Subject: Packing line for single books

Hello,

We run a mailing service for publishers and set up packing stations in their warehouses. We build this equipment ourselves, and packing single books by hand now takes most of our staff time. Please design a pneumatic packing line. It takes a book from a stack, adds a packing slip, puts both into a mailer, closes and labels it, and delivers the parcel at the front.

Books run from 210 x 100 x 10 to 260 x 185 x 25 mm and weigh up to 1 kg. At least four should go in at one loading. Slips are 250 x 80 mm. Mailers are film-lined kraft, 330 x 255 mm, with a 43 mm flap and a 220 x 15 mm release strip over the seal. Labels are 96 x 50 mm, printed on site from a roll with a 100 mm liner. Each run is one title, and a changeover may take fifteen minutes. One parcel a minute is enough.

The line stands on our bench, 2.4 x 1.3 m, in a dry but dusty hall. It travels in a van under a shelf, so keep it below 800 mm including hoses, and below 100 kg without the compressor. Each site has 220 V, of which we may draw 250 W, and air at 0.5 MPa.

One stop button must cut the drives and the air, and nothing may restart until someone presses reset. Buttons should follow IEC 60947-5-1, so that our spares fit.

We need two lines a year. Our workshop is a small general machine shop with two fitters, and there is no money for dedicated tooling. Parts and outside work should stay under 9,000 euros a line. Worn parts should come from a catalogue.

Regards,
Operations, mailing services

**Design reasoning**

Positions are in mm: x across the line, y from the delivery end to the rear, z up from the bench.

**What the books ask of the machine**

The work is light. Sliding a 1 kg book at a friction of 0.4 takes 1 x 9.81 x 0.4 = 4 N. The hardest push is drawing the lowest book from under four others: (4 + 5) x 9.81 x 0.4 = 35 N. Mailers, slips and labels weigh under 50 g. The difficulty lies in handling limp paper and in fitting all stations on the bench.

**Fitting the stations on the bench**

1. *Two lanes side by side.* A 600 mm feed lane brings the book out of the magazine, and a 792 mm main lane takes it to the mailer. With the feed lane behind the main one, the line would end at y = 2,360. With 110 in front of the origin that makes 2,470, too long for the bench. Side by side, the whole line is 2.14 m long. The price is a cross transfer with a 500 mm stroke.

2. *Aluminium T-slot frame.* Welded steel would be stiffer, but heavier and fixed once welded. Slots let two fitters set each station with the real paper. Base rails and lane beams are 30 x 30, most posts and gantries 20 x 20. The longest gantry beam spans 785. A 30 N press at its middle bends it by 30 x 785³ / (48 x 69,000 x 7,200) = 0.6 mm, which the sprung cups absorb.

**Which moves get air, and which a motor**

3. *Air for end-to-end moves.* Five rodless cylinders make the traverses, and six guided cylinders make the lifts, stop and aligner. All have a 16 mm bore: 201 mm² x 0.5 MPa = 100 N. The label, mailer and strip lifts press down at only 0.15 MPa, or 30 N. The rodless type is magnetically coupled and has its own side rail. Separate ball guides would last longer, but five sets still have to be priced.

4. *Chains for the two book pushers.* The main pusher must stop part-way, so that the book can be squared and its slip pressed down. A plain cylinder stops only at its ends. A 43 rpm gear motor with a friction brake drives an 06B chain on 13 teeth, at a pitch radius of 19.9. A slip hub set to 2.2 N m, below the motor's 2.4, gives 2.2 / 0.0199 = 110 N against the 35 N needed. A lane sensor gives the part-way stop, and each stroke ends on a rubber bumper while the hub slips, so no encoder is needed. On the working stroke both runs of the chain pull on the 16 mm idler shaft. Its bearings stand 300 apart, so the stress is 2 x 110 x 300 / 4 / 402 = 41 MPa.

**Carrying a thin book over gaps**

5. *One book at a time.* A wedge rises 9 mm above the feed lane, so it pushes a 10 mm book but not the next one. The gate sets an opening of 13 to 43 mm. It is set by hand, because each run is one title.

6. *A ledge in each lane.* The inner plates leave 130 mm over the chain. The smallest book, 210 mm long, is swept across lengthwise and would tip once its middle, 105 mm back, left the edge. The ledge narrows the gap to 90. The surfaces step down from 392 to 391 to 390, and ramps on the plate edges stop the book from catching.

**Getting the book into the mailer**

7. *Gravity does the insertion.* The shoe's front stops at y = 1,007, so the middle of a book 100 deep is at 957, 18 past the chute's crest at 975. The book tips and slides. The chute slopes by 24 degrees and is lined with PTFE, on which I expect a book to slide from 12.

8. *A table sloping by 15 degrees.* A level table would need another pusher to clear the parcel. At 24 degrees the 324 mm table would rise by 132 instead of 84, and its upper edge would stand level with the chute's lip. At 15 degrees the lip stands 335 - 290 = 45 above that edge, so the book should drop into the mouth, which is to be tested. Lowering one stop releases the parcel to the belt.

9. *Cups that follow the slope.* The mailer head's cups are 122 apart from front to rear, so they land 122 x tan 15° = 33 mm apart in height. Common 10 mm sprung holders would leave one pair in the air. Telescopic holders give 40. Four cups sunk in the table hold the lower ply, while the head's rear pair, on its own ejector, lifts the mouth.

**Seal, flap and label**

10. *Strip and flap.* The jaws close with 30 N, so at a friction of 0.3 they can pull 2 x 0.3 x 30 = 18 N. The table's cups ideally hold 4 x 314 x 0.07 = 88 N, or 26 N against sliding. A motor then swings the flap plate through 180 degrees. Its hub slips at 1.2 N m, which is 1.2 / 0.052 = 23 N at the plate's edge.

11. *Liner take-up.* The waste roll grows, so a fixed drive ratio would tear the liner or leave it slack. The stepper always turns too far, and the core slips between felts at 0.07 N m. On the bare 30 mm core that pulls 0.07 / 0.015 = 4.7 N.

**Stopping and wiring**

12. *One circuit cuts the drives and the air.* The stop button drops a contactor, which cuts the motors, the stepper driver, the printer and the air dump valve. It holds itself in, so only reset brings it back. The printer has a feed motor of its own, which would stay live if its 24 V came straight from the supply. All 220 V switchgear lies in a closed box. One board reads 36 inputs and switches 18 valves and 8 relays.

**Making two a year**

- Frame: 6063 profile, sawn, drilled and tapped.
- Lane and conveyor side plates: 10 mm 6061, laser-cut. The bearing seats are bored, because a cut edge is no seat. The thickness equals the width of a 6201 bearing.
- Table, chute and pushers: 5052 sheet, cut and bent. Motor brackets: 3 mm steel with welded gussets.
- Lane and flap shafts: C45 bar, turned, with a milled flat where a coupling drives them.
- Feed wedge: laser-sintered PA12, which needs no mould.
- Bought: cylinders, valves, motors, chains, ball guides, bearings, cups, printer and electrics, except the control board.

**Assembly and service**

1. Build the base, then fit the floor plate with valves and electrics while it is open from above.
2. Add the deck, peeler, printer and platform frame.
3. Fit the stop, then the flap with its cheeks and rear posts, then the table over the stop.
4. Build the conveyor aside and lower it in.
5. Add the press roller and the label and mailer gantries.
6. Stand the rear frame. Build the feed lane, the magazine on it, then the main lane. Each lane goes up from left to right, threading on shafts, sprockets and chain.
7. Add the slip tray, aligner, hold-down, remaining gantries, flap motor and button panel.
8. Pipe and wire. Hoses and sensor leads are tied together and hang in free loops; check each loop at full stroke.

In service, a full liner core comes off to the front after one thumb screw. Pegs tighten the chains, and a roller whose axle sits in slots tightens the belt.

**Check against the brief**

The changes asked for from here on are still missing from the model that follows; it cannot be released without them.

- Book sizes and 1 kg: the largest book fits between the magazine's guides, which stand 270 apart. The smallest has 60 mm of play there sideways and 89 from front to back, so its feeding and squaring are to be tested, as is sliding into the mailer.
- Mailers, slips and labels: to be tested, above all vacuum on kraft and the strip's peel force.
- Four books at a loading: met. Both guides reach the fourth 25 mm book, which starts at z = 392 + 3 x 25 = 467, while the shorter guide ends at 480; a fifth is guided on the left only.
- One parcel a minute: to be tested. Long moves take 2 x 537 / 90 + 370 / 90 + 2 x (500 + 350 + 450) / 300 = 25 s, and short moves about 10 s more.
- Fifteen-minute changeover: to be tested. Gate and press roller are reset by hand.
- Bench: met without guards, 2.14 x 1.13 m on 2.4 x 1.3; to be measured with them.
- Height: met without guards, 608 mm without hoses and about 720 at the hoses of the raised mailer head, under the limit of 800; to be measured with them.
- Mass: estimated at 80 to 91 kg without guards; to be weighed with them.
- 250 W at 220 V: to be tested. The 24 V side takes up to 149 W and two motors 88 VA. With a supply of 85% efficiency that makes 149 / 0.85 + 88 = 263, so the sequence may run one motor at most while it prints, and three at other times.
- Air at 0.5 MPa: met for the cylinders' force; the transfer has 201 x 0.5 = 100 N for a book that needs 4.
- Dusty hall: missed for the control board, which lies open. It must go into a closed box; room for it and its cable entries has to be worked out. The rest is to be tested: the bearings are sealed and the ejectors have filters, but the ball guides lie open.
- Stop and reset: met by the circuit for the air, the line's own motors and the feed motor inside the printer, and to be proved on each line.
- IEC 60947-5-1 buttons: met, in 22 mm holes.
- Two a year without dedicated tooling: met for the tooling, as the parts are sawn, turned, milled, laser-cut, bent or sintered. The two fitters' hours have to be estimated.
- Catalogue wearing parts: met for cylinders, bearings, chains, belt and cups; missed for the PTFE liners, foam, feed wedge and chain pegs, which are made to drawing. Question to the buyer: will a spare set of these with each line do?
- 9,000 euros: not costed; the parts list still has to be priced, with the guards.

Still open, each with its remedy:

- The heads' moments bear on the rodless sliders and will wear them. The slip arm reaches farthest, with its outer cup 303 mm to the side of the slider's middle. The moments have to be worked out against the cylinder maker's limits; a slider over its limit needs a separate ball guide.
- The lifts have no brake, so raised heads sink when the air is cut. The label, mailer and strip lifts need rod locks, so that no head comes down on a hand.
- The table has only 3 degrees in hand over the expected sliding angle. If loaded mailers stick in the test, the table, its posts, the flap's cheeks and the flap motor's post must be redrawn for a steeper slope.
- The 24 V supply is nearly full if every load is on: 6.2 of 6.25 A. Either a larger one must go into the mains box, or the sequence must keep some valves off while it prints.

The line also has no guards. It needs guarding before staff work beside it: panels, and doors whose switches sit in the stop circuit. At the upper mass estimate only 100 - 91 = 9 kg is left for them, the rod locks and the control board's box, while bare sides of 2 mm polycarbonate, 0.7 m high and 2.4 kg/m², weigh 2 x (2.14 + 1.13) x 0.7 x 2.4 = 11 kg. Their layout has to be worked out, and if the line does weigh 91 kg, it must be lightened first.

design.py (build123d, millimetres) builds the pieces and their assembly, and ends with product, the parts list, where each made piece names the folder of its shop programs. Its other words: bodies: what moves as one, the first standing still; joins: how the copies of a body hold; joints: a tree, each at 0 in the pose drawn; stops: copies that meet at the end of a range; couples: gears, screws, belts and cables; springs: their two ends; cables: drawn only; order: each copy with the way it comes from, and how far; show: about six seconds of the product at work; yearly: how many are made in a year; spec: the ratings, loads, sizes and flows of such a product; drives: what moves each axis; tools: tool points with their payload. Part 1 of 5:

FILE: design.py
"""Pneumatic book packing line on a T-slot frame.

A book leaves the magazine at the rear left, is swept to the main lane, gets a packing slip and is pushed down a chute into a mailer on
the sloping table. The flap is folded, and the parcel slides to the belt, where it is labelled and rolled.
x runs across the line, y from the belt to the magazine, z up."""

import math
from collections import defaultdict, namedtuple
from contextlib import contextmanager
from functools import cache

from build123d import *


X, Y, Z = Vector(1, 0, 0), Vector(0, 1, 0), Vector(0, 0, 1)
SIDES = (-1, 1)
CUT = Mode.SUBTRACT

# The work: books from 210 x 100 x 10 to 260 x 185 x 25 and 1 kg, five in the magazine; slips 250 x 80 in a pad of 10 at most;
# labels 96 x 50; mailers 330 x 255 of film-lined kraft in a stack of 10 at most. A mailer's flap is 43 deep, with a seal 150 x 12 that lies
# 35 behind the mouth; the seal's release strip, 220 x 15, ends in a turned-up tab 20 from the mailer's right edge.
MAILER_W = 330

# ---------------------------------------------------------------- Standards
PITCH = {3: 0.5, 4: 0.7, 5: 0.8, 8: 1.25}  # ISO 261 coarse
TAP_DRILL = {3: 2.5, 4: 3.3, 5: 4.2, 8: 6.8}
CLEAR = {3: 3.4, 4: 4.5, 5: 5.5, 8: 9}  # ISO 273 medium
SCREW_LENGTHS = (6, 8, 10, 12, 16, 20, 25, 30, 35, 40, 45, 50)
HEAVY_WASHERS = {5: (5.3, 15, 2), 8: (8.4, 21, 4)}  # DIN 7349: bore, outside, thickness
SCREW_HEADS = {  # standard; head diameter, head height and key for each thread
    "Cap": ("ISO4762", {3: (5.5, 3, 2.5), 4: (7, 4, 3), 5: (8.5, 5, 4)}),
    "Button": ("ISO7380", {4: (7.6, 2.2, 2.5), 5: (9.5, 2.75, 3), 8: (14, 4.4, 5)}),
    "Countersunk": ("ISO10642", {3: (6.72, 1.86, 2), 4: (8.96, 2.48, 2.5), 5: (11.2, 3.1, 3)}),
    "Set": ("ISO4026", {4: (4, 0, 2), 5: (5, 0, 2.5)}),
}
Bearing = namedtuple("Bearing", "code bore outside width race")
B6201, B6900 = Bearing(6201, 12, 32, 10, 18.4), Bearing(6900, 10, 22, 6, 13.8)
RACE_PLAY, SEAT_FIT = 0.1, 0.02  # between the rings as drawn; an N7 seat under the ring
JOURNAL_12, JOURNAL_10 = ((race.bore + 0.01, race.width) for race in (B6201, B6900))  # m5
Series = namedtuple("Series", "size cells slot lip cavity core web corner thread nut")
S2020 = Series(20, 1, 6.2, 1.8, 11, 7, 1.1, 1.5, 5, 3.2)  # 20 series, slot 6
S2040 = S2020._replace(cells=2)
S3030 = Series(30, 1, 8.2, 2.2, 16.5, 12, 1.5, 2, 8, 4.5)  # 30 series, slot 8
P, HALF_P, P30, HALF_P30 = S2020.size, S2020.size / 2, S3030.size, S3030.size / 2
BRACKET, BRACKET_T, BRACKET_RIB, BRACKET_SLOT = 28, 4, 2.5, (10, 18)
LEAD_IN, BEND_R = 0.5, {2: 2, 3: 4}  # inside radius of a bend, by thickness

# ---------------------------------------------------------------- Base and deck
SLEEPER_YS, SLEEPER_END = (70, 600, 860, 1200, 1660), 310
RAIL_X, LEFT_X, BASE_END = 245, -580, 1770
BASE_TOP = P + P30
FRONT_Y = HALF_P30
DECK_TOP, DECK_END, DECK_LEG_YS = 110, 790, (70, 250, 700)
DECK_X, DECK_SLOT_X, DECK_IN = RAIL_X - HALF_P, RAIL_X - P, RAIL_X - P - HALF_P
DECK_FRONT_Y, DECK_MID_Y, DECK_REAR_Y = FRONT_Y + HALF_P, 460, 735
STUB_YS = (-110, 60)

# ---------------------------------------------------------------- Bought drives
GEARHEAD, GEARHEAD_L, MOTOR_D, MOTOR_L = 70, 45, 68, 120  # 70 mm frame gear motor
MOTOR_CAP_L, RATING_PLATE, SEAM = 14, (26, 40, 0.4), 0.6
MOTOR_OFFSET, MOTOR_HOLE, MOTOR_SHAFT_L = 15, 29, 30  # four M5 on an 82 mm circle
MOTOR_HOLES = [(y * MOTOR_HOLE, z * MOTOR_HOLE - MOTOR_OFFSET) for y in SIDES for z in SIDES]
DRIVE_D, DRIVE_FLAT, DRIVE_FLAT_L = 10, 4.5, 13
COUPLING_D, COUPLING_L, COUPLING_HUB, COUPLING_AT = 25, 30, 11, 33  # its middle lies so far before the gearhead
SLIP_HUB_L, CHAIN_SLIP, FLAP_SLIP = 13, 2.2, 1.2  # a torque limiter behind the motor's hub, and the N m at which it slips
SHAFT_GAP = 35  # from the gearhead to the end of the driven shaft
MOUNT_T, MOUNT_R, MOUNT_DROP, MOUNT_W, MOUNT_L, MOUNT_RISE = 3, 2, 55, 100, 50, 23
MOUNT_HOLE_Y = 43
GUSSET_L, GUSSET_H = 44, 62
MOUNT_HOLES = [(x, y * MOUNT_HOLE_Y) for x in (16, 40) for y in SIDES]
MOTOR_SHELF_T, MOTOR_SHELF_W, MOTOR_SHELF_HOLE_Y = 6, 134, 58
CAP_L, CAP_W, CAP_H, FOOT_L, FOOT_T, FOOT_HOLE, BUFFER = 20, 32, 36, 20, 5, 11, 5  # rodless cylinder, 16 mm bore
BARREL_D, BARREL_Y, BARREL_Z, SWITCH_RAIL_T = 18, 2, 20, 4
SLIDER_L, SLIDER_TOP, SLIDER_HOLE_X, REED_Z = 60, 39, 20, 9
LIFT_W, LIFT_T, LIFT_DEAD, LIFT_BORE, LIFT_ROD, LIFT_GUIDE, LIFT_GUIDE_X = 64, 33, 25, 16, 8, 10, 23  # guided cylinder
LIFT_HOLE_X, LIFT_HOLE_FIRST, LIFT_HOLE_PITCH, LIFT_PORT = 11.5, 11, 24, 14
LIFT_PLATE, LIFT_FACE, LIFT_TOOL_X = (62, 25, 8), 10, 12
ANGLE_T, ANGLE_BASE, ANGLE_H, ANGLE_BACK, ANGLE_HOLE_Z = 5, 40, 50, 22, 16  # 50 x 40 x 5 angle between slider and lift
LIFT_OFFSET = ANGLE_BACK + LIFT_T / 2
ELBOW_Z, ELBOW_L, TUBE_D = 9, 18, 6
STEM_THREAD, STEM_TOP, LONG_STEM, SHORT_STEM, CUP_D, CUP_H = 8, 22, 62, 40, 20, 13
PLUNGER_D, PLUNGER_STROKE, PLUNGER_REACH, PLUNGER_GUIDE, SLEEVE_TOP = 4.5, 40, 68, 8, 58  # the mailer head's holders, which take up the table's slope
GRIPPER, JAW, JAW_X, JAW_STROKE, GRIPPER_HOLE_X = (30, 24, 43), (5, 8, 24), 8.5, 6, 8
VANE_D, VANE_L, VANE_SHAFT_D, VANE_SHAFT_L, VANE_HOLE_R = 42, 29, 6, 24, 17
VANE_HOLES = [(VANE_HOLE_R * math.cos(math.radians(a)), VANE_HOLE_R * math.sin(math.radians(a))) for a in (60, 180, 300)]
NEMA, NEMA_L, NEMA_HOLE, NEMA_PILOT, NEMA_SHAFT, NEMA_SHAFT_L = 57, 56, 47.14, 38.1, 6.35, 21  # NEMA 23
NEMA_HOLES = [(x * NEMA_HOLE / 2, y * NEMA_HOLE / 2) for x in SIDES for y in SIDES]
SENSOR = (20, 32, 10)

# ---------------------------------------------------------------- Conveyor and press roller
SIDE_T, SIDE_TOP = 10, 204
SIDE_IN, SIDE_SCREW_YS = DECK_IN - SIDE_T, (DECK_FRONT_Y + HALF_P, DECK_MID_Y - HALF_P)
ROLLER_YS, ROLLER_Z = (58, 318, 410), DECK_TOP + MOTOR_SHELF_T + MOUNT_DROP
ROLLER_D, ROLLER_WALL, ROLLER_L = 50, 3, 404
PLUG_SEAT, PLUG_L, PLUG_PRESS, SHAFT_D = 44.5, 14, 0.06, 16
BELT_W, BELT_T = 400, 2
BELT_TOP = ROLLER_Z + ROLLER_D / 2 + BELT_T
BELT_MOTOR_X = 270
TAKE_UP_Y, TAKE_UP_SLOT = 150, (120, 154)  # over the slot's length the belt's path grows from 862 to 876
TAKE_UP_D, TAKE_UP_WALL, TAKE_UP_Z = 40, 5, 132
TAKE_UP_END = (JOURNAL_12[0], SIDE_IN - ROLLER_L / 2 + B6201.width)
TAKE_UP_AXLE = [TAKE_UP_END, (SHAFT_D, ROLLER_L - 2 * B6201.width), TAKE_UP_END]
CLINCH_HOLE, CLINCH_SHANK, CLINCH_BODY = 5.4, 0.9, (7.9, 2)  # self-clinching nut M4
BED_T, BED_YS, BED_DEPTH, BED_SCREW_YS, BED_SCREW_Z = 2, (90, 286), 30, (160, 250), 177
IDLER_PLUG = [(PLUG_SEAT + PLUG_PRESS, PLUG_L), (SHAFT_D, SIDE_IN - ROLLER_L / 2), JOURNAL_12]
DRIVE_PLUG = [*IDLER_PLUG, (DRIVE_D, BELT_MOTOR_X - SHAFT_GAP - DECK_IN)]
PRESS_Y, PRESS_Z, PRESS_POST_TOP = 126, 246, 282
PRESS_D, PRESS_L, SLEEVE_D, SLEEVE_L, COLLAR_D = 25, 390, 48, 190, 13
SLEEVE_BORE = 24  # stretched over the roller
BLOCK_W, BLOCK_L, BLOCK_FOOT, BLOCK_BOSS, BLOCK_H, BLOCK_HOLE, BLOCK_RELIEF = 40, 72, 5, 38, 16, 28, 18
PRESS_END = [JOURNAL_10, (COLLAR_D, DECK_X - BLOCK_H - PRESS_L / 2)]
PRESS_ROLLER = [*PRESS_END, (PRESS_D, PRESS_L), *PRESS_END[::-1]]
EYE_D, EYE_Y, EYE_Z, EYE_PLATE_T, EYE_PLATE_Z = 18, 172, 214, 3, 170  # M18 x 1 barrel sensor; it looks over the side plate at the parcel's edge
BOOK, BOOK_AT, BOOK_TURN, BOOK_TAB = (238, 104, 20), (36, 256), 16, (66, 46, 2)

# ---------------------------------------------------------------- Printer and peeler
SHELF_TOP, SHELF_T, SHELF_REAR_Y, SHELF_EDGE, SHELF_TONGUE = 215, 3, 400, -405, (-350, 90)
PRINTER_AT, PRINTER_L, PRINTER_W, LID_W, PRINTER_SCREW_X = (-551, 218), 198, 170, 150, (20, 75)
PRINTER_SEAM = (108, 80)  # height of the lid's seam at the back and at the front
LID_SKIRT = 14
LID_CROWN, LID_CORNERS = [(-96, 148), (5, 142), (96, 103)], (36, 20)  # three points of its arc; radii at back and front
LABEL_SLOT_Z, WEB_W, WEB_T = 60, 100, 0.3
FENCE, FENCE_L, FENCE_AT, FENCE_HOLES, FENCE_SCREW_Z = (25, 25, 3), 170, (-596, 62), (45, 145), 17
LABEL_EYE_AT, LABEL_EYE_TOP = (-368, 78), 320
TAB_T, TAB_L, TAB_LEAN, TAB_TURN, TAB_SCREW = 3, 36, 40, -20, 20  # aims the sensor at the label rest
PEEL_X, PEEL_POST_YS, PEEL_TOP = -385, (110, 320), 248
PEEL_CHEEK_T, PEEL_CHEEK_END, PEEL_CHEEK_FOOT, PEEL_SCREW_ZS = 6, -274, 150, (170, 225)
PEEL_SPAN = PEEL_POST_YS[1] - PEEL_POST_YS[0] - P - 2 * PEEL_CHEEK_T
PEEL_BAR_D, PEEL_LEVEL, PEEL_FLAT_T, BLADE_NOSE = 12, 245, 10, 1
BLADE_XS, BLADE_SCREW_XS, REST_XS, REST_SCREW_XS = (-375, -355), (-368,), (-351, -321), (-344, -328)
PEEL_BARS = [(-365, 216), (-298, PEEL_LEVEL - PEEL_BAR_D / 2)]  # the liner's guide under the blade, and a tie bar
SPOOL_D, SPOOL_X, SPOOL_Z, SPOOL_BORE, SPOOL_BORE_L, SPOOL_SCREW = 30, -307, 183, 6.4, 17, 8
ARBOR_D, CORE_BORE, CORE_L, FELT, THRUST_WASHER = 16, 16.5, 106, (16.5, 28, 2), (13, 24, 2.5)  # the core slips between two felts at 0.07 N m
CLUTCH_SPRING, CLUTCH_FREE = (13, 15, 15), 28  # bore, outside and fitted length: 12 N
SET_COLLAR, COLLAR_END = (ARBOR_D + 0.04, 28, 12), 30
SPOOL = [(ARBOR_D, COLLAR_END + CORE_L + 1.5 * FELT[2]), (12, FELT[2] / 2 + THRUST_WASHER[2] + CLUTCH_SPRING[2])]
SPOOL_ROOM = 30  # about the spool's axis, for a full core to be drawn off to the front

# ---------------------------------------------------------------- Gantries: y, top of the beam, its ends, middle and stroke of the cylinder
Gantry = namedtuple("Gantry", "y top ends middle stroke")
LABEL = Gantry(325, 315, (-435, 100), -185, 350)
MAILER = Gantry(680, 450, (LEFT_X + HALF_P, DECK_IN), -195, 400)
STRIP = Gantry(850, 460, (-345, 315), -25, 450)
TRANSFER = Gantry(1300, 522, (-728, -68), -400, 500)
LABEL_LIFT, LONG_LIFT, STOP_LIFT, STANDOFF = 75, 100, 50, 35
TOOL_T, STIFF_TOOL_T = 3, 5
LABEL_CUPS, LABEL_GAP = [(-22, -42), (-22, -100)], 105
MAILER_CUPS = [(x * 95, y) for x in SIDES for y in (-34, 88)]
MAILER_UP = -65
GRIPPER_AT = (50, 8)
HANGER_X, HANGER_Y, HANGER_PLATE_T = -10, 30, 5
PADDLE_T, PADDLE_L, PADDLE_ZS, PADDLE_SCREWS = 5, 195, (396, 420), (12, 50)

# ---------------------------------------------------------------- Mailer platform, table, stop and flap
PLATFORM_TOP, PLATFORM_T, PLATFORM_RAIL_YS, PLATFORM_XS, PLATFORM_YS = 268, 3, (550, 730), (-569, -192), (524, 838)
PLATFORM_SCREW_XS, LIP_ZS = (-520, -265), (249, 281)
LIP_Y = PLATFORM_RAIL_YS[0] - HALF_P
PIN_FLATS = 5.5
PLATFORM_PINS = [(MAILER.middle + (MAILER_W + PIN_FLATS - MAILER.stroke) / 2, y) for y in (600, 770)]  # the stack lies against them and the lip
TABLE_X, TABLE_Y, TABLE_Z, TABLE_SLOPE = 5, 456, 206, 15
TABLE_W, TABLE_L, TABLE_T, TABLE_FLANGE, TABLE_SCREW_DROP, LINER_T = 380, 324, 2, 26, 16, 1
TABLE_NOTCH, TABLE_POST_TOPS = (170, 94), (203, 274)
TABLE_POST_X, TABLE_POST_YS = TABLE_W / 2 - TABLE_T - HALF_P, (DECK_MID_Y + HALF_P, DECK_REAR_Y)
LINER_STEP, LINER_CORNER, LINER_JOINT_Y = 60, (60, 80), 262
WELLS = [(x * 140, y) for x in SIDES for y in (112, 250)]
WELL_D, WELL_RIM, WELL_BORE, WELL_L = 30, 35, 26, 23
WELL_DEPTH = CUP_H + 0.5  # the parcel slides clear of the cups' lips
STOP_W, STOP_T, STOP_YS, STOP_H, STOP_SPARE_XS = 114, 2, (-26, 20), 38, (28, 42)
STOP_CORNER, STOP_PAD = 12, (90, 30, 10)
TABLE_EYE_Z = 275  # a sensor across the table sees the open mailer, and that the parcel has left
SLOPE = math.radians(TABLE_SLOPE)
FLAP_FLAT, FLAP_T, FLAP_YS, FLAP_SCREW_XS = 1, 3, (-6, 52), (-140, 0, 140)
FLAP_Y, FLAP_MOTOR_X, FLAP_RANGE = STRIP.y - P - MOUNT_HOLE_Y, 248, 180  # open, it carries on the table's slope; shut, it lies flat on the seal
SEAL_GAP = 0.25  # less than the three plies under the shut flap
FLAP_Z = round(TABLE_Z + (FLAP_Y - TABLE_Y) * math.tan(SLOPE) + (TABLE_T + LINER_T + SEAL_GAP + FLAP_T + FLAP_FLAT) / math.cos(SLOPE), 1)
FLAP_CHEEK_T, FLAP_SCREW_ZS, FLAP_BOSS, FLAP_NECK = 6, (205, 235), 21, 8
FLAP_HALF = TABLE_POST_X + HALF_P
PAD, BUMPER = (15, 10), (5, 15, 20)  # bumper: bore, outside, length
FLAP_REST = Vector(FLAP_Y, FLAP_Z) + Vector(35, FLAP_FLAT - BUMPER[1] / 2).rotate(Axis.Z, TABLE_SLOPE)
FLAP_REED_R, MAGNET, MAGNET_SEAT, MAGNET_IN = 16, (6, 3), (6.1, 3.8), 5  # a magnet in the shaft works a reed switch at each end of the swing
FLAP_SEAT_L = 354
FLAP_SHAFT = [JOURNAL_10, (COLLAR_D, 2 * FLAP_HALF), (JOURNAL_10[0], FLAP_MOTOR_X - SHAFT_GAP - TABLE_X - FLAP_HALF)]
MOTOR_BAR_ENDS = (402, 305)
BIN, BIN_X, BIN_WALL, BIN_SCREW_X = (260, 95, 80), 80, 1.5, 100  # under the flap, for the release strips

# ---------------------------------------------------------------- Rear frame and chain lanes
BEAM_TOP, MID_BEAM_Y, REAR_LEG_X = 275, 1450, 185
LANE_RAIL_TOP, LANE_RAIL_L = BEAM_TOP + P, 900
RIGHT_RAIL, LEFT_RAIL = (165, 1040), (-230, 1130)  # x and front end
LANE_POST_X = RIGHT_RAIL[0] - HALF_P
LANE_T, LANE_INNER, LANE_OUTER, LANE_MOTOR = 10, 70, 150, 220
CHAIN_Z = LANE_RAIL_TOP + MOTOR_SHELF_T + MOUNT_DROP
CHAIN_PITCH, CHAIN_ROLLER, CHAIN_H, CHAIN_INSIDE, CHAIN_W, TEETH = 9.525, 6.35, 8.2, 5.72, 12, 13  # ISO 606 06B
CHAIN_PIN = (3.28, 13.5)  # ISO 606 06B: diameter, and width over the rivets
CHAIN_R = round(CHAIN_PITCH / 2 / math.sin(math.pi / TEETH), 1)
SPROCKET_D, SPROCKET_T, SPROCKET_HUB, SPROCKET_SCREW = 43, 5.3, (28, 17), 11.5
Lane = namedtuple("Lane", "name x ys top beams drive_y links rail carriage range")
MAIN = Lane("Main", -40, (968, 1760), 390, SLEEPER_YS[3:], 1640, 68, (1002, 620, 75), 1122, (-85, 452))
FEED = Lane("Feed", -485, (1410, 2010), 392, (MID_BEAM_Y, SLEEPER_YS[4]), 1960, 54, (1490, 460, 100), 1550, (0, 370))
IDLER_SHAFT = [JOURNAL_12, (SHAFT_D, 2 * LANE_OUTER - LANE_T), JOURNAL_12]
DRIVE_SHAFT = [*IDLER_SHAFT, (DRIVE_D, LANE_MOTOR - SHAFT_GAP - LANE_OUTER - LANE_T / 2)]
GUIDE_W, GUIDE_H, GUIDE_FIRST, GUIDE_SEAT = 12, 8, 10, 3.5  # MGN12 rail; only every third or fourth of its holes is used and drawn
RUNNER, RUNNER_HOLE, RUNNER_THREAD = (45, 27, 13), 10, 3.5  # MGN12H block
GUIDE_X = LANE_INNER - LANE_T / 2
# End sensors see the carrier's skirt 25 before each end. The motor runs on for 0.2 s, so the skirt always reaches its bumper, and the slip hub gives
LIMIT_DROP, CARRIER_DROP, BUMPER_DROP = 34, 28, 22
PEG, PEG_BEFORE, PEG_TRAVEL = (20, 73), 90, 45  # pressed down on the lower run, a peg takes up 12 mm of chain
PEG_Z = CHAIN_Z - CHAIN_R + (CHAIN_H + PEG[0]) / 2
RAMP_YS, RAMP_L, RAMP_SLOPE, RAMP_OUT = (1340, 1545), 7, 30, 0.5  # where the book crosses a plate, the plate's left edge is a ramp
RAMP_RISE = math.tan(math.radians(RAMP_SLOPE))
LEDGE, LEDGE_YS, LEDGE_SCREW_YS, LEDGE_SCREW_DROP = (40, 25, 4), (1410, 1530), (1425, 1515), 16
LANE_FOOT, LANE_RELIEF = 60, 15  # a plate stands on a foot at each beam
CARRIER_T, CARRIER_L, CARRIER_END, CARRIER_Z, FINGER_W, FINGER_H = 3, 50, -40, CHAIN_R + CHAIN_H / 2, 26, 28
CHAIN_CLAMP, CLAMP_SCREW_X, CLAMP_CHANNEL, CLAMP_GAP = (35, 18, 15), 12, CHAIN_PIN[1] + 0.5, 0.5
WEDGE_W, WEDGE_SECTION, WEDGE_SEAT = 116, [(-14, 0), (30, 0), (30, 5), (6, 18), (-14, 18)], 8
SHOE_T, SHOE_XS, SHOE_YS, SHOE_SPACER = 10, (-40, 75), (-30, CARRIER_L / 2 + 2 * CARRIER_T), (4.3, 8, 8)
SHOE_SCREWS = [(x, side * 16) for x in (14, 34) for side in SIDES]
CHUTE_T, CHUTE_SEAT, CHUTE_XS, CHUTE_YS, CHUTE_SLOPE, CHUTE_L = 3, 386, (-155, 185), (975, 1025), 24, 126
CHUTE_SCREW_Y, CHUTE_NOTCH, CHUTE_LINER_T = 1014, (90, 43), 0.5
COVER_T, COVER_FRONT, COVER_SCREW_Y = 3, 1672, 1746
TRAY_T, TRAY_XS, TRAY_YS = 4, (-132, 122), (1764, 1915)
TRAY_LIFT, TRAY_LIFT_AT = 30, (-5, 1840)  # lifts the pad of slips to the cups
TRAY_PINS = [(TRAY_LIFT_AT[0] + side * 55, 1888) for side in SIDES]  # the pad lies against them, so a slip is held 20 from its rear edge
BRIDGE_T, BRIDGE_TOP, BRIDGE_YS, BRIDGE_SCREW_YS, BRIDGE_SCREW_Z = 3, 391, (1410, 1560), (1485, 1540), 368

# ---------------------------------------------------------------- Magazine, slip arm, aligner and hold-down
MAGAZINE_X, MAGAZINE_YS, MAGAZINE_ZS, MAGAZINE_BEAM = LANE_OUTER + LANE_T / 2 + HALF_P, (1720, 1992), (310, 460), (-668, -272)
MAGAZINE_SCREW_ZS = (325, 380)
LEFT_GUIDE_TOP, RIGHT_GUIDE_Y, GUIDE_FOOT, HANDWHEEL_Z = 535, 1880, 397, 432
GATE, GATE_L, GATE_Z, GATE_STEM_X, GATE_RANGE = (40, 25, 4), 250, 420, 77, 15
GATE_BLOCK, GATE_BLOCK_HOLE, GATE_STEM_D, GATE_STEM_Y, GATE_SETBACK = (38, 25, 20), 12, 10, 8, 2
GATE_BORE = GATE_STEM_D + 0.1
GATE_SPARE = 25  # a spare hole on each side of a stem
GATE_STEM_L = MAGAZINE_ZS[1] + HALF_P + GATE_BLOCK[1] / 2 + GATE_RANGE - GATE_Z - GATE[2]
BACKSTOP_W, BACKSTOP_T, BACKSTOP_Y, BACKSTOP_FOOT, BACKSTOP_HOLE = 80, 3, 1897, 404, 28
BACKSTOP_LEG, BACKSTOP_SHOULDER = (61, 90), 425  # a leg on each side of the wedge holds the thinnest book
SLIP_X, SLIP_TOP, SLIP_MIDDLE, SLIP_POST_YS = LEFT_RAIL[0] + HALF_P, 448, 1740, (1610, 1830)
SLIP_CUPS, SLIP_ARM_W = [(50, 128), (50, 303)], 28
ALIGNER_X, ALIGNER_POST_TOP, ALIGNER_PLATE, ALIGNER_BLADE, ALIGNER_BLADE_L = -270, 382, (94, 64, 5), (60, 25, 3), 96  # it centres the largest book on the table
BOOK_FENCE, BOOK_FENCE_YS, BOOK_FENCE_Z, FENCE_WINDOW = (6, 24), (1060, 1540), 396, (22, 7)  # opposite paddle and aligner
SWING_Y, SWING_Z, SWING_RANGE, SWING_PLATE_T = 1265, 445, (-30, 15), 5
SWING_HUB, SWING_SOCKET, SWING_HUB_GAP, SWING_BORE = [(16, 28), (38, 20)], (27.25, 14), 10, VANE_SHAFT_D + 0.02
SWING_PIVOT = [(COLLAR_D, 6), JOURNAL_10]
SWING_FINGER_X, SWING_FINGER_L, SWING_PIN = -82, 105, (5, 36)
SENSOR_POSTS, SENSOR_POST_TOP, SWING_POST_TOP, LANE_EYE_Z = (1100, 1476), 498, 552, 386
STRAP_T, STRAP_REACH = 3, 22  # holds a lane sensor beside its post, out of the book's way
MAST_D, SHORT_MAST, LONG_MAST, LONG_MAST_Y = 10, 56, 155, 1925

# ---------------------------------------------------------------- Controls
PANEL_T, PANEL_YS, PANEL_ZS, PANEL_POST_YS, PANEL_POST_TOP, PANEL_SCREW_ZS = 4, (1270, 1610), (100, 255), (1450, 1595), 175, (115, 160)
BUTTON_D, BUTTONS, STOP_BUTTON = 22, [(1310, 180), (1355, 180), (1400, 180)], (1495, 210)  # IEC 60947-5-1, 22 mm
FLOOR_T, FLOOR_XS, FLOOR_SCREW_XS, EAR = 4, (-225, 140), (-210, 125), 8
FLOOR_TOP = P + FLOOR_T
Unit = namedtuple("Unit", "x y length width height")  # bought units on the floor plate
MANIFOLD, EJECTORS, REGULATOR = Unit(-42, 950, 330, 60, 25), Unit(-70, 1090, 100, 50, 30), Unit(80, 1065, 80, 42, 70)
RELAYS, DRIVER, SUPPLY = Unit(-62, 1455, 140, 56, 22), Unit(50, 1260, 86, 56, 34), Unit(-52, 1588, 160, 98, 30)
CONTACTOR, BREAKER, TERMINALS = Unit(75, 1466, 45, 58, 58), Unit(88, 1545, 36, 82, 72), Unit(10, 1512, 50, 44, 36)
FLOOR_UNITS = {"Valve manifold": MANIFOLD, "Ejector block": EJECTORS, "Filter regulator": REGULATOR, "Stepper driver": DRIVER}
MAINS_UNITS = {"Relay module": RELAYS, "Power supply": SUPPLY, "Contactor": CONTACTOR, "Breaker": BREAKER, "Terminal block": TERMINALS}
FLOOR_WINDOWS, FLOOR_RIM = [(1120, 1185), (1345, 1410)], 25
BOX_XS, BOX_YS, BOX_H, BOX_LID_H, BOX_WALL, BOX_POST = (-165, 135), (1415, 1645), 90, 20, 3, 14  # all that carries 220 V lies in this box
BOX_FLOOR, GLAND_Z, GLAND_D, GLAND_L, GLAND_THREAD_L = FLOOR_TOP + BOX_WALL, FLOOR_TOP + 76, 16, 25, 8
GLANDS = {**{name: (Vector(x, BOX_YS[0], GLAND_Z), -Y) for name, x in zip(("board", "relays", "belt drive", "flap", "book pusher drive", "driver", "dump valve"), range(-130, 90, 35))},
          **{name: (Vector(BOX_XS[0], y, GLAND_Z), -X) for name, y in (("book feed drive", 1475), ("printer", 1560))},
          **{name: (Vector(BOX_XS[1], y, GLAND_Z), X) for name, y in (("reset", 1450), ("stop", 1480))},
          "mains": (Vector(65, BOX_YS[1], GLAND_Z), Y)}
MAIN_SWITCH_AT, MAIN_SWITCH = Vector(BOX_XS[1], 1610, FLOOR_TOP + 55), 36
SUCTION = ("label", "mailer", "mouth", "slip", "table")  # their valves feed the ejectors from one port; the other is plugged
GENTLE = ("label lift", "mailer lift", "strip lift")  # they press on the work, so a reducer holds their down stroke to 0.15 MPa
VALVE_OF = ("label traverse", "label lift", "mailer traverse", "mailer lift", "transfer", "aligner", "hold-down", "slip traverse", "slip tray",
            "table stop", "strip traverse", "strip lift", "gripper", *SUCTION)
VALVES, VALVE_PITCH, VALVE_TOP, VALVE_PORT_Y, REDUCER_H, EJECTOR_PITCH = len(VALVE_OF), 18, 66, 10, 22, 18
CAPACITORS = [(x, 1511) for x in range(-154, -60, 31)]
EARTH_STUD, CORD_D, PLUG_AT = (62, 1612), 8, (120, 1800, 9)
BOARD, BOARD_AT, SPACER_H = (170, 140, 1.6), (-137, 1265), 10  # beside the chain's drip line, turned about so that its USB socket faces inward
BOARD_HOLES = [*((x * 80, y * 65) for x in SIDES for y in SIDES), (0, -31), (0, 55)]
INPUT_SOCKETS = [(side * x, y) for y in (-62, -43, -24) for side in SIDES for x in range(10, 71, 12)]
SOCKETS = {"valves": (35, 61), "relays": (76, 28), "stepper": (-12, 63), "printer": (-28, 63), "power": (-64, 63)}
LOOM_D, LOOM_OFF, LOOM_ALONG = 26, 21, 14  # a loom clip's eye, its height over the profile and its place beside the screw
TEE_ARM, LEAD_D, MOTOR_LEAD_D, LUG_T, WASHER_T = 18, 4, 7, 2, 0.5
TIE_W, TIE_T, TIE_HEAD, TIE_BORE = 3.6, 1, 5, 17

# ---------------------------------------------------------------- Materials
PROFILE, PLATE, SHEET = "aluminium 6063-T6", "aluminium 6061-T6", "aluminium 5052-H32"
SHAFT_STEEL, SHEET_STEEL, STAINLESS = "steel C45", "steel DC01", "stainless steel 304"
ALUMINIUM, BLACK, TUBE_BLUE = "aluminium", "black plastic", "#1668d8 plastic"
PIECES = {}


def made(name, material, finish=ALUMINIUM, **words):
    """Enters the piece that the function below it builds in the list of made pieces."""
    PIECES[name] = {"folder": name.lower().replace(" ", "_"), "material": material, "finish": finish, **words}
    return lambda make: make


def bought(name, sold_as, finish, grams, material=PLATE, **words):
    """Enters a unit that is sold as such."""
    PIECES[name] = {"bought": sold_as, "finish": finish, "material": material, "grams": grams, **words}
    return lambda make: make


def thread(d, at, along, length, male=False, pitch=None):
    return {"male": male, "d": d, "pitch": pitch or PITCH[d], "from": Vector(at), "to": Vector(at) + along * length}


# ================================================================ Features, added to the part that is being built
def block(xs, ys, zs, mode=Mode.ADD):
    with Locations((min(xs), min(ys), min(zs))):
        Box(*(abs(b - a) for a, b in (xs, ys, zs)), align=Align.MIN, mode=mode)


def boss(at, along, d, length, mode=Mode.ADD):
    with Locations(Plane(at, z_dir=along)):
        Cylinder(d / 2, length, align=(Align.CENTER, Align.CENTER, Align.MIN), mode=mode)


def holes(points, along, d, depth):
    with Locations(*(Plane(Vector(p), z_dir=along) for p in points)):
        Cylinder(d / 2, depth, align=(Align.CENTER, Align.CENTER, Align.MIN), mode=CUT)


def cones(points, along, d, depth):
    with Locations(*(Plane(Vector(p), z_dir=along) for p in points)):
        Cone(d / 2, 0, depth, align=(Align.CENTER, Align.CENTER, Align.MIN), mode=CUT)


def blind_holes(points, along, d, depth):
    """Drilled holes that end in the drill's point."""
    holes(points, along, d, depth)
    cones([Vector(p) + along * depth for p in points], along, d, 0.3 * d)


def blind_threads(points, along, d):
    """Tapped two diameters deep, and drilled three pitches further."""
    blind_holes(points, along, TAP_DRILL[d], 2 * d + 3 * PITCH[d])
    holes(points, along, d, 2 * d)


def countersunk(points, along, d, depth):
    head = SCREW_HEADS["Countersunk"][1][d][0]
    holes(points, along, CLEAR[d], depth)
    cones(points, along, head, head / 2)


def bearing_seats(points, race):
    """Seats through a plate as thick as the bearing, with a lead-in on each face."""
    holes(points, Z, race.outside - SEAT_FIT, race.width)
    for z, inward in ((0, Z), (race.width, -Z)):
        cones([(x, y, z) for x, y in points], inward, race.outside + 2 * LEAD_IN, race.outside / 2 + LEAD_IN)


def listed_threads(name):
    """The studs and tapped holes that a bought piece lists."""
    for t in PIECES[name]["threads"]:
        run = t["to"] - t["from"]
        boss(t["from"], run, t["d"], run.length, Mode.ADD if t["male"] else CUT)


def outline(points, plane=Plane.XY, r=0):
    """A sketch through the points, its corners rounded by r."""
    with BuildSketch(plane) as sketch:
        turning = sum(a[0] * b[1] - a[1] * b[0] for a, b in zip(points, [*points[1:], points[0]]))
        Polygon(*(points if turning > 0 else points[::-1]), align=None)
        if r:
            fillet(sketch.vertices(), r)
    return sketch.sketch


def corners(xs, ys):
    return [(xs[0], ys[0]), (xs[1], ys[0]), (xs[1], ys[1]), (xs[0], ys[1])]


def about(size, middle=0):
    return middle - size / 2, middle + size / 2


def spin(points, mode=Mode.ADD):
    """Revolves a half section (radius, z) about z."""
    revolve(outline(points, Plane.XZ), Axis.Z, mode=mode)


def step_profile(steps):
    """Radius and z along a shaft of (diameter, length) steps, with a lead-in on each outer corner."""
    points, z = [], 0
    for (before, _), (d, length), (after, _) in zip([(0, 0), *steps], steps, [*steps[1:], (0, 0)]):
        r = d / 2
        points += [(r - LEAD_IN, z), (r, z + LEAD_IN)] if d > before else [(r, z)]
        z += length
        points += [(r, z - LEAD_IN), (r - LEAD_IN, z)] if d > after else [(r, z)]
    return points


def length_of(steps):
    return sum(length for _, length in steps)


def stepped(steps):
    spin([(0, 0), *step_profile(steps), (0, length_of(steps))])


def drive_flat(steps):
    """The flat for a coupling's set screw, on the +x side of a shaft's far end."""
    block((DRIVE_FLAT, DRIVE_D), about(DRIVE_D), (length_of(steps) - DRIVE_FLAT_L, length_of(steps)), CUT)


def bent(points, t, plane, r=None):
    """The section of a bent sheet: one face runs through the points, the metal lies left of it, inside radius r."""
    path, r = [Vector(p) for p in points], r or BEND_R[t]
    ways = [(b - a).normalized() for a, b in zip(path, path[1:])]
    left = [Z.cross(way) for way in ways]
    back = [p + (a + b) * (t / (1 + a.dot(b))) for p, a, b in zip(path, [left[0], *left], [*left, left[-1]])]
    with BuildSketch(plane) as sketch:
        Polygon(*path, *back[::-1], align=None)
        for near, far, a, b in zip(path[1:], back[1:], ways, ways[1:]):
            inside, outside = (far, near) if a.cross(b).Z > 0 else (near, far)
            fillet(sketch.vertices().sort_by_distance(inside)[0], r)
            fillet(sketch.vertices().sort_by_distance(outside)[0], r + t)
    return sketch.sketch


def angle_section(w, h, t):
    return [(0, 0), (w, 0), (w, t), (t, t), (t, h), (0, h)]


def angle_bar(sizes, length):
    """A stock angle along x, its heel on the axis and its legs toward +y and +z."""
    extrude(outline(angle_section(*sizes), Plane.YZ), length / 2, both=True)


# ================================================================ Profiles
def cell_centres(s):
    return [(k - (s.cells - 1) / 2) * s.size for k in range(s.cells)]


@cache
def profile_section(s):
    h = s.size / 2
    flank = [(s.core / 2 - s.web, s.core / 2), (s.cavity / 2, s.cavity / 2 + s.web), (s.cavity / 2, h - s.lip), (s.slot / 2, h - s.lip), (s.slot / 2, h)]
    slot = [*flank, *((-x, y) for x, y in flank[::-1])]
    cells = cell_centres(s)
    with BuildSketch() as section:
        RectangleRounded(s.size * s.cells, s.size, s.corner)
        with Locations(*(Location((x, 0), turn) for x in cells for turn in (0, 180)), Location((cells[0], 0), 90), Location((cells[-1], 0), -90)):
            Polygon(*slot, align=None, mode=CUT)
        with Locations(*((x, 0) for x in cells)):
            Circle(TAP_DRILL[s.thread] / 2, mode=CUT)
        if s.cells == 2:  # the void between the two cores
            waist = h - s.cavity / 2 - s.corner
            quarter = [(h - s.core / 2, s.core / 2 - s.web), (waist, h - waist - s.web), (waist, h - s.lip)]
            half = [*quarter, *((-x, y) for x, y in quarter[::-1])]
            Polygon(*half, *((-x, -y) for x, y in half), align=None, mode=CUT)
    return section.sketch


def cut_profile(name):
    """A length of profile along z, with the cross holes and tapped ends that its joints need."""
    cut = CUT_LIST[name]
    with BuildPart() as bar:
        extrude(profile_section(cut.series), cut.length)
        for at, along, d, depth in sorted(cut.holes):
            holes([at], along, d, depth)
        for at, along in sorted(cut.taps):
            holes([at], along, cut.series.thread, 2.5 * cut.series.thread)
    return bar.part


def make_sleeper():
    return cut_profile("Sleeper")


def make_base_rail():
    return cut_profile("Base rail")


def make_base_front_rail():
    return cut_profile("Base front rail")


def make_peeler_rail():
    return cut_profile("Peeler rail")


def make_deck_leg():
    return cut_profile("Deck leg")


def make_left_deck_rail():
    return cut_profile("Left deck rail")


def make_right_deck_rail():
    return cut_profile("Right deck rail")


def make_deck_middle_rail():
    return cut_profile("Deck middle rail")


def make_deck_rear_rail():
    return cut_profile("Deck rear rail")


def make_front_middle_post():
    return cut_profile("Front middle post")


def make_deck_front_rail():
    return cut_profile("Deck front rail")


def make_peeler_post():
    return cut_profile("Peeler post")


def make_front_left_post():
    return cut_profile("Front left post")


def make_stub_rail():
    return cut_profile("Stub rail")


def make_shelf_left_post():
    return cut_profile("Shelf left post")


def make_shelf_right_post():
    return cut_profile("Shelf right post")


def make_shelf_front_rail():
    return cut_profile("Shelf front rail")


def make_shelf_rear_rail():
    return cut_profile("Shelf rear rail")


def make_label_sensor_post():
    return cut_profile("Label sensor post")


def make_platform_left_post():
    return cut_profile("Platform left post")


def make_platform_right_post():
    return cut_profile("Platform right post")


def make_platform_rail():
    return cut_profile("Platform rail")


def make_table_front_post():
    return cut_profile("Table front post")


def make_table_rear_post():
    return cut_profile("Table rear post")


def make_press_post():
    return cut_profile("Press post")


def make_label_post():
    return cut_profile("Label post")


def make_label_beam():
    return cut_profile("Label beam")


def make_mailer_left_post():
    return cut_profile("Mailer left post")


def make_mailer_right_post():
    return cut_profile("Mailer right post")


def make_mailer_beam():
    return cut_profile("Mailer beam")


def make_short_leg():
    return cut_profile("Short leg")


def make_long_leg():
    return cut_profile("Long leg")


def make_front_lane_beam():
    return cut_profile("Front lane beam")


def make_middle_lane_beam():
    return cut_profile("Middle lane beam")


def make_rear_lane_beam():
    return cut_profile("Rear lane beam")


def make_magazine_clamp_post():
    return cut_profile("Magazine clamp post")


def make_magazine_post():
    return cut_profile("Magazine post")


def make_magazine_left_rail():
    return cut_profile("Magazine left rail")


def make_magazine_right_rail():
    return cut_profile("Magazine right rail")


def make_magazine_beam():
    return cut_profile("Magazine beam")


def make_left_book_guide():
    return cut_profile("Left book guide")


def make_right_book_guide():
    return cut_profile("Right book guide")


def make_right_lane_rail():
    return cut_profile("Right lane rail")


def make_left_lane_rail():
    return cut_profile("Left lane rail")


def make_tray_rail():
    return cut_profile("Tray rail")


def make_aligner_post():
    return cut_profile("Aligner post")


def make_transfer_right_post():
    return cut_profile("Transfer right post")


def make_swing_bar():
    return cut_profile("Swing bar")


def make_swing_finger():
    return cut_profile("Swing finger")


def make_swing_post():
    return cut_profile("Swing post")


def make_sensor_post():
    return cut_profile("Sensor post")


def make_transfer_left_post():
    return cut_profile("Transfer left post")


def make_transfer_beam():
    return cut_profile("Transfer beam")


def make_hanger():
    return cut_profile("Hanger")


def make_slip_post():
    return cut_profile("Slip post")


def make_slip_beam():
    return cut_profile("Slip beam")


def make_strip_left_post():
    return cut_profile("Strip left post")


def make_strip_right_post():
    return cut_profile("Strip right post")


def make_strip_beam():
    return cut_profile("Strip beam")


def make_motor_post():
    return cut_profile("Motor post")


def make_long_motor_bar():
    return cut_profile("Long motor bar")


def make_short_motor_bar():
    return cut_profile("Short motor bar")


def make_panel_post():
    return cut_profile("Panel post")


# ================================================================ Standard parts
def make_screw(kind, d, length):
    head, high, key = SCREW_HEADS[kind][1][d]
    r, tip = d / 2, 0.12 * d
    crown = {"Cap": [(r, 0), (head / 2, 0), (head / 2, 0.9 * high), (0.45 * head, high)],
             "Button": [(r, 0), (head / 2, 0), (head / 2, 0.15 * high), (0.42 * head, 0.6 * high), (0.25 * head, high)],
             "Countersunk": [(r, -high), (head / 2, 0)], "Set": [(r, 0)]}[kind]
    top = crown[-1][1]
    with BuildPart() as screw:
        spin([(0, -length), (r - tip, -length), (r, tip - length), *crown, (0, top)])
        with BuildSketch(Plane.XY.offset(top)):
            RegularPolygon(key / 2, 6, major_radius=False)
        extrude(amount=-0.6 * key, mode=CUT)
    return screw.part


def make_ring(bore, outside, width):
    with BuildPart() as ring:
        spin(corners((bore / 2, outside / 2), (0, width)))
    return ring.part


def hexagon(flats, zs):
    with BuildSketch(Plane.XY.offset(zs[0])) as sketch:
        RegularPolygon(flats / 2, 6, major_radius=False)
    extrude(sketch.sketch, zs[1] - zs[0])


def make_nut(d, flats, high):
    with BuildPart() as nut:
        hexagon(flats, (0, high))
        Hole(d / 2)
    return nut.part


for race in (B6201, B6900):  # sealed, and with C3 play because both rings are pressed; listed by size only
    PIECES[f"Inner ring {race.code}"] = PIECES[f"Outer ring {race.code}"] = {"bought": f"BEARING {race.code}"}
for name, standard in (("Stem nut", "ISO4035 M8"), ("Nut M5", "ISO4032 M5"), ("Nut M4", "ISO4032 M4"), ("Clinch nut", "CLINCH M4"),
                       ("Thrust washer", "ISO7089 M12"), ("Magnet", "MAGNET 6x3"), ("Cable gland", "GLAND M16")):
    PIECES[name] = {"bought": standard}
bought("Toothed washer", "toothed lock washer DIN 6797 M4", "zinc steel", 0.14, "spring steel")
for size, grams in ((5, 2.4), (8, 9)):
    bought(f"Heavy washer M{size}", f"heavy plain washer DIN 7349 M{size}", "zinc steel", grams, "mild steel S235")
bought("Shoe spacer", "plain spacer 8 x 8 for M4", ALUMINIUM, 0.8)
bought("Bumper", "rubber bumper sleeve 15 x 20, bonded on a spacer tube for M5", "black rubber", 5, "rubber NR")
bought("Sensor nut", "sensor lock nut M18x1", BLACK, 2, "PA6", threads=[thread(EYE_D, (0, 0, 0), Z, 6, pitch=1)])
for series, grams in ((S2020, 1), (S3030, 3.5)):
    bought(f"Hammer nut {series.size}", f"hammer nut M5 for {series.size} series slot", "zinc steel", grams, "mild steel S235",
           threads=[thread(5, (0, 0, -LEAD_IN), -Z, series.lip + series.nut - LEAD_IN)])


def make_clinch_nut():
    with BuildPart() as nut:
        boss((0, 0, 0), Z, *CLINCH_BODY)
        boss((0, 0, 0), -Z, CLINCH_HOLE, CLINCH_SHANK)
        Hole(4 / 2)
    return nut.part


def make_magnet():
    with BuildPart() as magnet:
        boss((0, 0, 0), Z, *MAGNET)
    return magnet.part


def make_cable_gland():
    with BuildPart() as gland:
        spin([(0, -GLAND_THREAD_L), (GLAND_D / 2, -GLAND_THREAD_L), (GLAND_D / 2, 0), (7.6, 0), (7.6, 5.5), (10.65, 5.5), (10.65, 19), (7.6, GLAND_L), (0, GLAND_L)])
        hexagon(19, (0, 3.5))
        Hole(CORD_D / 2)
    return gland.part


@bought("Loom tie", "cable tie 3.6 x 100", "white plastic", 0.4, "PA6", flexible=True)
def make_loom_tie():
    with BuildPart() as tie:
        spin(corners((TIE_BORE / 2, TIE_BORE / 2 + TIE_T), about(TIE_W)))
        block((TIE_BORE / 2 + TIE_T / 2, TIE_BORE / 2 + TIE_HEAD), about(TIE_HEAD), about(TIE_HEAD))
    return tie.part


@bought("Post tie", "cable tie 3.6 x 150", "white plastic", 0.6, "PA6", flexible=True)
def make_post_tie():
    with BuildPart() as tie:
        with BuildSketch():
            RectangleRounded(P + 2 * TIE_T, P + 2 * TIE_T, S2020.corner + TIE_T)
            RectangleRounded(P, P, S2020.corner, mode=CUT)
        extrude(amount=TIE_W / 2, both=True)
        block((HALF_P, HALF_P + TIE_HEAD), about(TIE_HEAD), about(TIE_HEAD))
    return tie.part


@bought("Spring pin", "slotted spring pin ISO 8752 5 x 36", "blackened steel", 3.5, "spring steel")
def make_spring_pin():
    d, length = SWING_PIN
    with BuildPart() as pin:
        stepped([SWING_PIN])
        holes([(0, 0)], Z, d - 2, length)
        block((0, d), about(0.6), (0, length), CUT)
    return pin.part


def make_hammer_nut(s):
    """Dropped into the slot, it turns a quarter with the screw until its collar stops. z = 0 is the profile's face."""
    wide, r, deep = s.slot - 0.3, s.cavity / 2 - 0.3, s.lip + s.nut
    knee = s.size / 2 - s.cavity / 2 - s.web
    with BuildPart() as nut:
        spin([(0, -deep), (r - deep + knee, -deep), (r, -knee), (r, -s.lip), (0, -s.lip)])
        block(about(s.cavity), about(wide), (-deep, 0), Mode.INTERSECT)
        with BuildSketch(Plane.XY.offset(-s.lip)) as collar:
            Rectangle(wide, wide)
            fillet([v for v in collar.vertices() if v.X * v.Y < 0], wide / 2)
        extrude(amount=s.lip - LEAD_IN)
        listed_threads(f"Hammer nut {s.size}")
    return nut.part


@bought("Corner bracket", "die-cast corner bracket 2028", "#9a9c9e paint", 12, "aluminium A380")
def make_corner_bracket():
    inside = about(P - 2 * BRACKET_RIB)
    with BuildPart() as bracket:
        extrude(outline([(0, 0), (BRACKET, 0), (BRACKET, BRACKET_T), (BRACKET_T, BRACKET), (0, BRACKET)], Plane.XZ), HALF_P, both=True)
        block((BRACKET_T, BRACKET), inside, (BRACKET_T, BRACKET), CUT)
        with BuildSketch(Plane.XY, Plane((0, 0, 0), x_dir=Z, z_dir=X)):
            with Locations((sum(BRACKET_SLOT) / 2, 0)):
                SlotCenterToCenter(BRACKET_SLOT[1] - BRACKET_SLOT[0], CLEAR[5])
        extrude(amount=BRACKET_T, mode=CUT)
    return bracket.part


# ================================================================ Motors, couplings and their mounts
GEAR_MOTOR = "reversible gear motor 70 mm, 220 V 15 W, 30:1, 43 rpm, with friction brake"
COUPLING = "jaw coupling D25 L30, bores 10"
STEPPER = "stepper motor NEMA 23, 24 V 2 A, 0.9 N m"
MOTOR_LEAD = Vector(GEARHEAD_L + 14, -MOTOR_D / 2 - 6, -MOTOR_OFFSET)


@bought("Gear motor", GEAR_MOTOR, "#30343a paint", 1450, "aluminium A380", threads=[thread(5, (0, y, z), X, 10) for y, z in MOTOR_HOLES])
def make_gear_motor():
    """The output shaft lies on x, and the gearhead's face at x = 0."""
    square, flange = corners(about(GEARHEAD), about(GEARHEAD, -MOTOR_OFFSET)), 6
    with BuildPart() as motor:
        boss((0, 0, -MOTOR_OFFSET), X, MOTOR_D, MOTOR_L)
        fillet(motor.edges().sort_by(Axis.X)[-1], 4)
        with BuildSketch(Plane.YZ.offset(MOTOR_L - MOTOR_CAP_L)), Locations((0, -MOTOR_OFFSET)):  # seam of the end cap
            Circle(MOTOR_D)
            Circle(MOTOR_D / 2 - SEAM, mode=CUT)
        extrude(amount=SEAM, mode=CUT)
        long, wide, thick = RATING_PLATE
        with BuildSketch(Plane.YZ.offset(GEARHEAD_L + P)), Locations((0, -MOTOR_OFFSET)):  # rating plates of motor and gearhead
            Circle(MOTOR_D / 2 + thick)
            Rectangle(wide, MOTOR_D, align=(Align.CENTER, Align.MIN), mode=Mode.INTERSECT)
        extrude(amount=long)
        block(about(long, GEARHEAD_L / 2), about(wide), (0, GEARHEAD / 2 - MOTOR_OFFSET + thick))
        extrude(outline(square, Plane.YZ, 5), GEARHEAD_L - LEAD_IN)
        extrude(outline(square, Plane.YZ.offset(GEARHEAD_L), 5), flange)
        for y, z in MOTOR_HOLES:  # tie bolt heads
            boss((GEARHEAD_L + flange, y, z), X, 8, 3)
        boss((0, 0, 0), -X, 24, MOUNT_T)
        boss(MOTOR_LEAD, Y, 12, 10)
        holes([(-MOUNT_T, 0, 0)], X, DRIVE_D + 0.06, MOUNT_T + MOTOR_SHAFT_L)
        listed_threads("Gear motor")
    return motor.part


@bought("Gear motor shaft", GEAR_MOTOR, "steel", 37, SHAFT_STEEL)
def make_gear_motor_shaft():
    steps = [(DRIVE_D, 2 * MOTOR_SHAFT_L)]
    with BuildPart() as shaft:
        stepped(steps)
        drive_flat(steps)
    return shaft.part


def coupling_jaws(turns, mode):
    """Jaws of 45 degrees between a coupling's hubs."""
    for turn in turns:
        side = Plane((0, 0, 0), x_dir=X.rotate(Axis.Z, turn), z_dir=-Y.rotate(Axis.Z, turn))
        revolve(outline(corners((0.3 * COUPLING_D, COUPLING_D / 2), (COUPLING_HUB, COUPLING_L - COUPLING_HUB)), side), Axis.Z, 45, mode=mode)


HUB_THREAD = thread(4, (COUPLING_D / 2, 0, COUPLING_HUB / 2), -X, 8)

def coupling_hub():
    spin(corners((DRIVE_D / 2 + 0.01, COUPLING_D / 2), (0, COUPLING_HUB)))
    coupling_jaws((22.5, 202.5), Mode.ADD)
    listed_threads("Coupling hub")


@bought("Coupling hub", COUPLING, ALUMINIUM, 14, threads=[HUB_THREAD])
def make_coupling_hub():
    with BuildPart() as hub:
        coupling_hub()
    return hub.part


@bought("Slip hub", "jaw coupling hub D25 with friction torque limiter, 0.5 to 3 N m, bore 10", ALUMINIUM, 45, threads=[HUB_THREAD])
def make_slip_hub():
    """It lets the motor run down after its load has met a stop."""
    with BuildPart() as hub:
        coupling_hub()
        spin(corners((DRIVE_D / 2 + 0.01, COUPLING_D / 2 - 2), (-SLIP_HUB_L, 0)))
        spin(corners((DRIVE_D, COUPLING_D / 2), (-SLIP_HUB_L, -SLIP_HUB_L / 2)))
    return hub.part


@bought("Coupling spider", COUPLING, "#b3202a plastic", 3, "TPU")
def make_coupling_spider():
    with BuildPart() as spider:
        spin(corners((DRIVE_D / 2 + LEAD_IN, COUPLING_D / 2 - 0.1), (COUPLING_HUB, COUPLING_L - COUPLING_HUB)))
        coupling_jaws((22.5, 112.5, 202.5, 292.5), CUT)
    return spider.part


@made("Motor bracket", SHEET_STEEL, "black paint")
def make_motor_bracket():
    with BuildPart() as bracket:
        extrude(bent([(-MOUNT_T, MOUNT_RISE), (-MOUNT_T, -MOUNT_DROP), (MOUNT_L, -MOUNT_DROP)], MOUNT_T, Plane.XZ, MOUNT_R), MOUNT_W / 2, both=True)
        for side in SIDES:
            taper = [(side * MOUNT_W / 2, -GEARHEAD / 2), (side * MOUNT_W / 2, MOUNT_RISE), (side * (GEARHEAD / 2 + MOUNT_T), MOUNT_RISE)]
            extrude(outline(taper, Plane.YZ), -MOUNT_T, mode=CUT)
        holes([(0, 0, 0)], -X, 24.5, MOUNT_T)
        holes([(0, y, z) for y, z in MOTOR_HOLES], -X, CLEAR[5], MOUNT_T)
        holes([(x, y, -MOUNT_DROP) for x, y in MOUNT_HOLES], Z, CLEAR[5], MOUNT_T)
    return bracket.part


@made("Bracket gusset", SHEET_STEEL, "black paint")
def make_bracket_gusset():
    """Its heel is snipped to clear the bracket's bend."""
    with BuildPart() as gusset:
        extrude(outline([(MOUNT_T, 0), (GUSSET_L, 0), (GUSSET_L, MOUNT_T), (MOUNT_T, GUSSET_H), (0, GUSSET_H), (0, MOUNT_T)]), MOUNT_T)
    return gusset.part


def motor_shelf(slot):
    """The plate under a motor bracket; slot is the x of the rail's slot, from the gearhead's face."""
    with BuildPart() as shelf:
        extrude(outline(corners((min(slot - HALF_P, -MOUNT_T), MOUNT_L), about(MOTOR_SHELF_W)), r=3), MOTOR_SHELF_T)
        holes(MOUNT_HOLES, Z, 5, MOTOR_SHELF_T)
        holes([(slot, side * MOTOR_SHELF_HOLE_Y) for side in SIDES], Z, CLEAR[5], MOTOR_SHELF_T)
    return shelf.part


@made("Motor shelf", PLATE)
def make_motor_shelf():
    return motor_shelf(RAIL_X - BELT_MOTOR_X)


@made("Feed motor shelf", PLATE)
def make_feed_motor_shelf():
    return motor_shelf(LEFT_RAIL[0] - HALF_P - FEED.x - LANE_MOTOR)


@bought("Stepper", STEPPER, "black paint", 670, "mild steel S235", threads=[thread(4, at, -Z, 8) for at in NEMA_HOLES])
def make_stepper():
    with BuildPart() as motor:
        block(about(NEMA), about(NEMA), (-NEMA_L, 0))
        chamfer(motor.edges().filter_by(Axis.Z), 3)
        boss((0, 0, 0), Z, NEMA_PILOT, 1.6)
        holes([(0, 0, -30)], Z, NEMA_SHAFT + 0.06, 32)
        listed_threads("Stepper")
    return motor.part


@bought("Stepper shaft", STEPPER, "steel", 13, SHAFT_STEEL)
def make_stepper_shaft():
    with BuildPart() as shaft:
        boss((0, 0, -30), Z, NEMA_SHAFT, 30 + NEMA_SHAFT_L)
    return shaft.part


# ================================================================ Cylinders, fittings and cups
def half_length(stroke):
    return (stroke + SLIDER_L) / 2 + BUFFER + CAP_L


def rodless_ports(stroke):
    return [(side * (half_length(stroke) - CAP_L / 2), CAP_W / 2, BARREL_Z) for side in SIDES]


def reed_seats(stroke):
    return [(side * stroke / 2, -CAP_W / 2, REED_Z) for side in SIDES]


def lift_ports(stroke):
    return [(0, -LIFT_T / 2, z) for z in (-LIFT_PORT, LIFT_PORT - stroke - LIFT_DEAD)]


def lift_reed(stroke):
    """The seat of the switch that sees the piston drawn in."""
    return -LIFT_GUIDE_X, -LIFT_T / 2, -stroke - 12


def lift_row(k):
    return LIFT_HOLE_FIRST + k * LIFT_HOLE_PITCH


for gantry in (LABEL, MAILER, STRIP, TRANSFER):
    sold = f"magnetically coupled rodless air cylinder, bore 16, stroke {gantry.stroke}, with guide rail and feet"
    bought(f"Rodless cylinder {gantry.stroke}", sold, ALUMINIUM, 170 + 0.8 * gantry.stroke,
           threads=[*(thread(5, at, -Y, 6) for at in rodless_ports(gantry.stroke)), *(thread(3, at, Y, SWITCH_RAIL_T) for at in reed_seats(gantry.stroke))])
    bought(f"Slider {gantry.stroke}", sold, ALUMINIUM, 150, threads=[thread(5, (side * SLIDER_HOLE_X, 0, SLIDER_TOP), -Z, 8.5) for side in SIDES])
for lift in (TRAY_LIFT, STOP_LIFT, LABEL_LIFT, LONG_LIFT):
    sold = f"guided air cylinder, bore 16, stroke {lift}"
    bought(f"Guided cylinder {lift}", sold, ALUMINIUM, 150 + 3 * lift,
           threads=[*(thread(5, (side * LIFT_HOLE_X, LIFT_T / 2, -lift_row(k)), -Y, 8.5) for side in SIDES for k in range(lift // LIFT_HOLE_PITCH + 1)),
                    *(thread(5, at, Y, 6) for at in lift_ports(lift)), thread(3, lift_reed(lift), Y, SWITCH_RAIL_T)])
    bought(f"Guided rod {lift}", sold, "steel", 70 + 1.6 * lift, SHAFT_STEEL, threads=[thread(5, (side * LIFT_TOOL_X, 0, LIFT_FACE), -Z, LIFT_PLATE[2]) for side in SIDES])
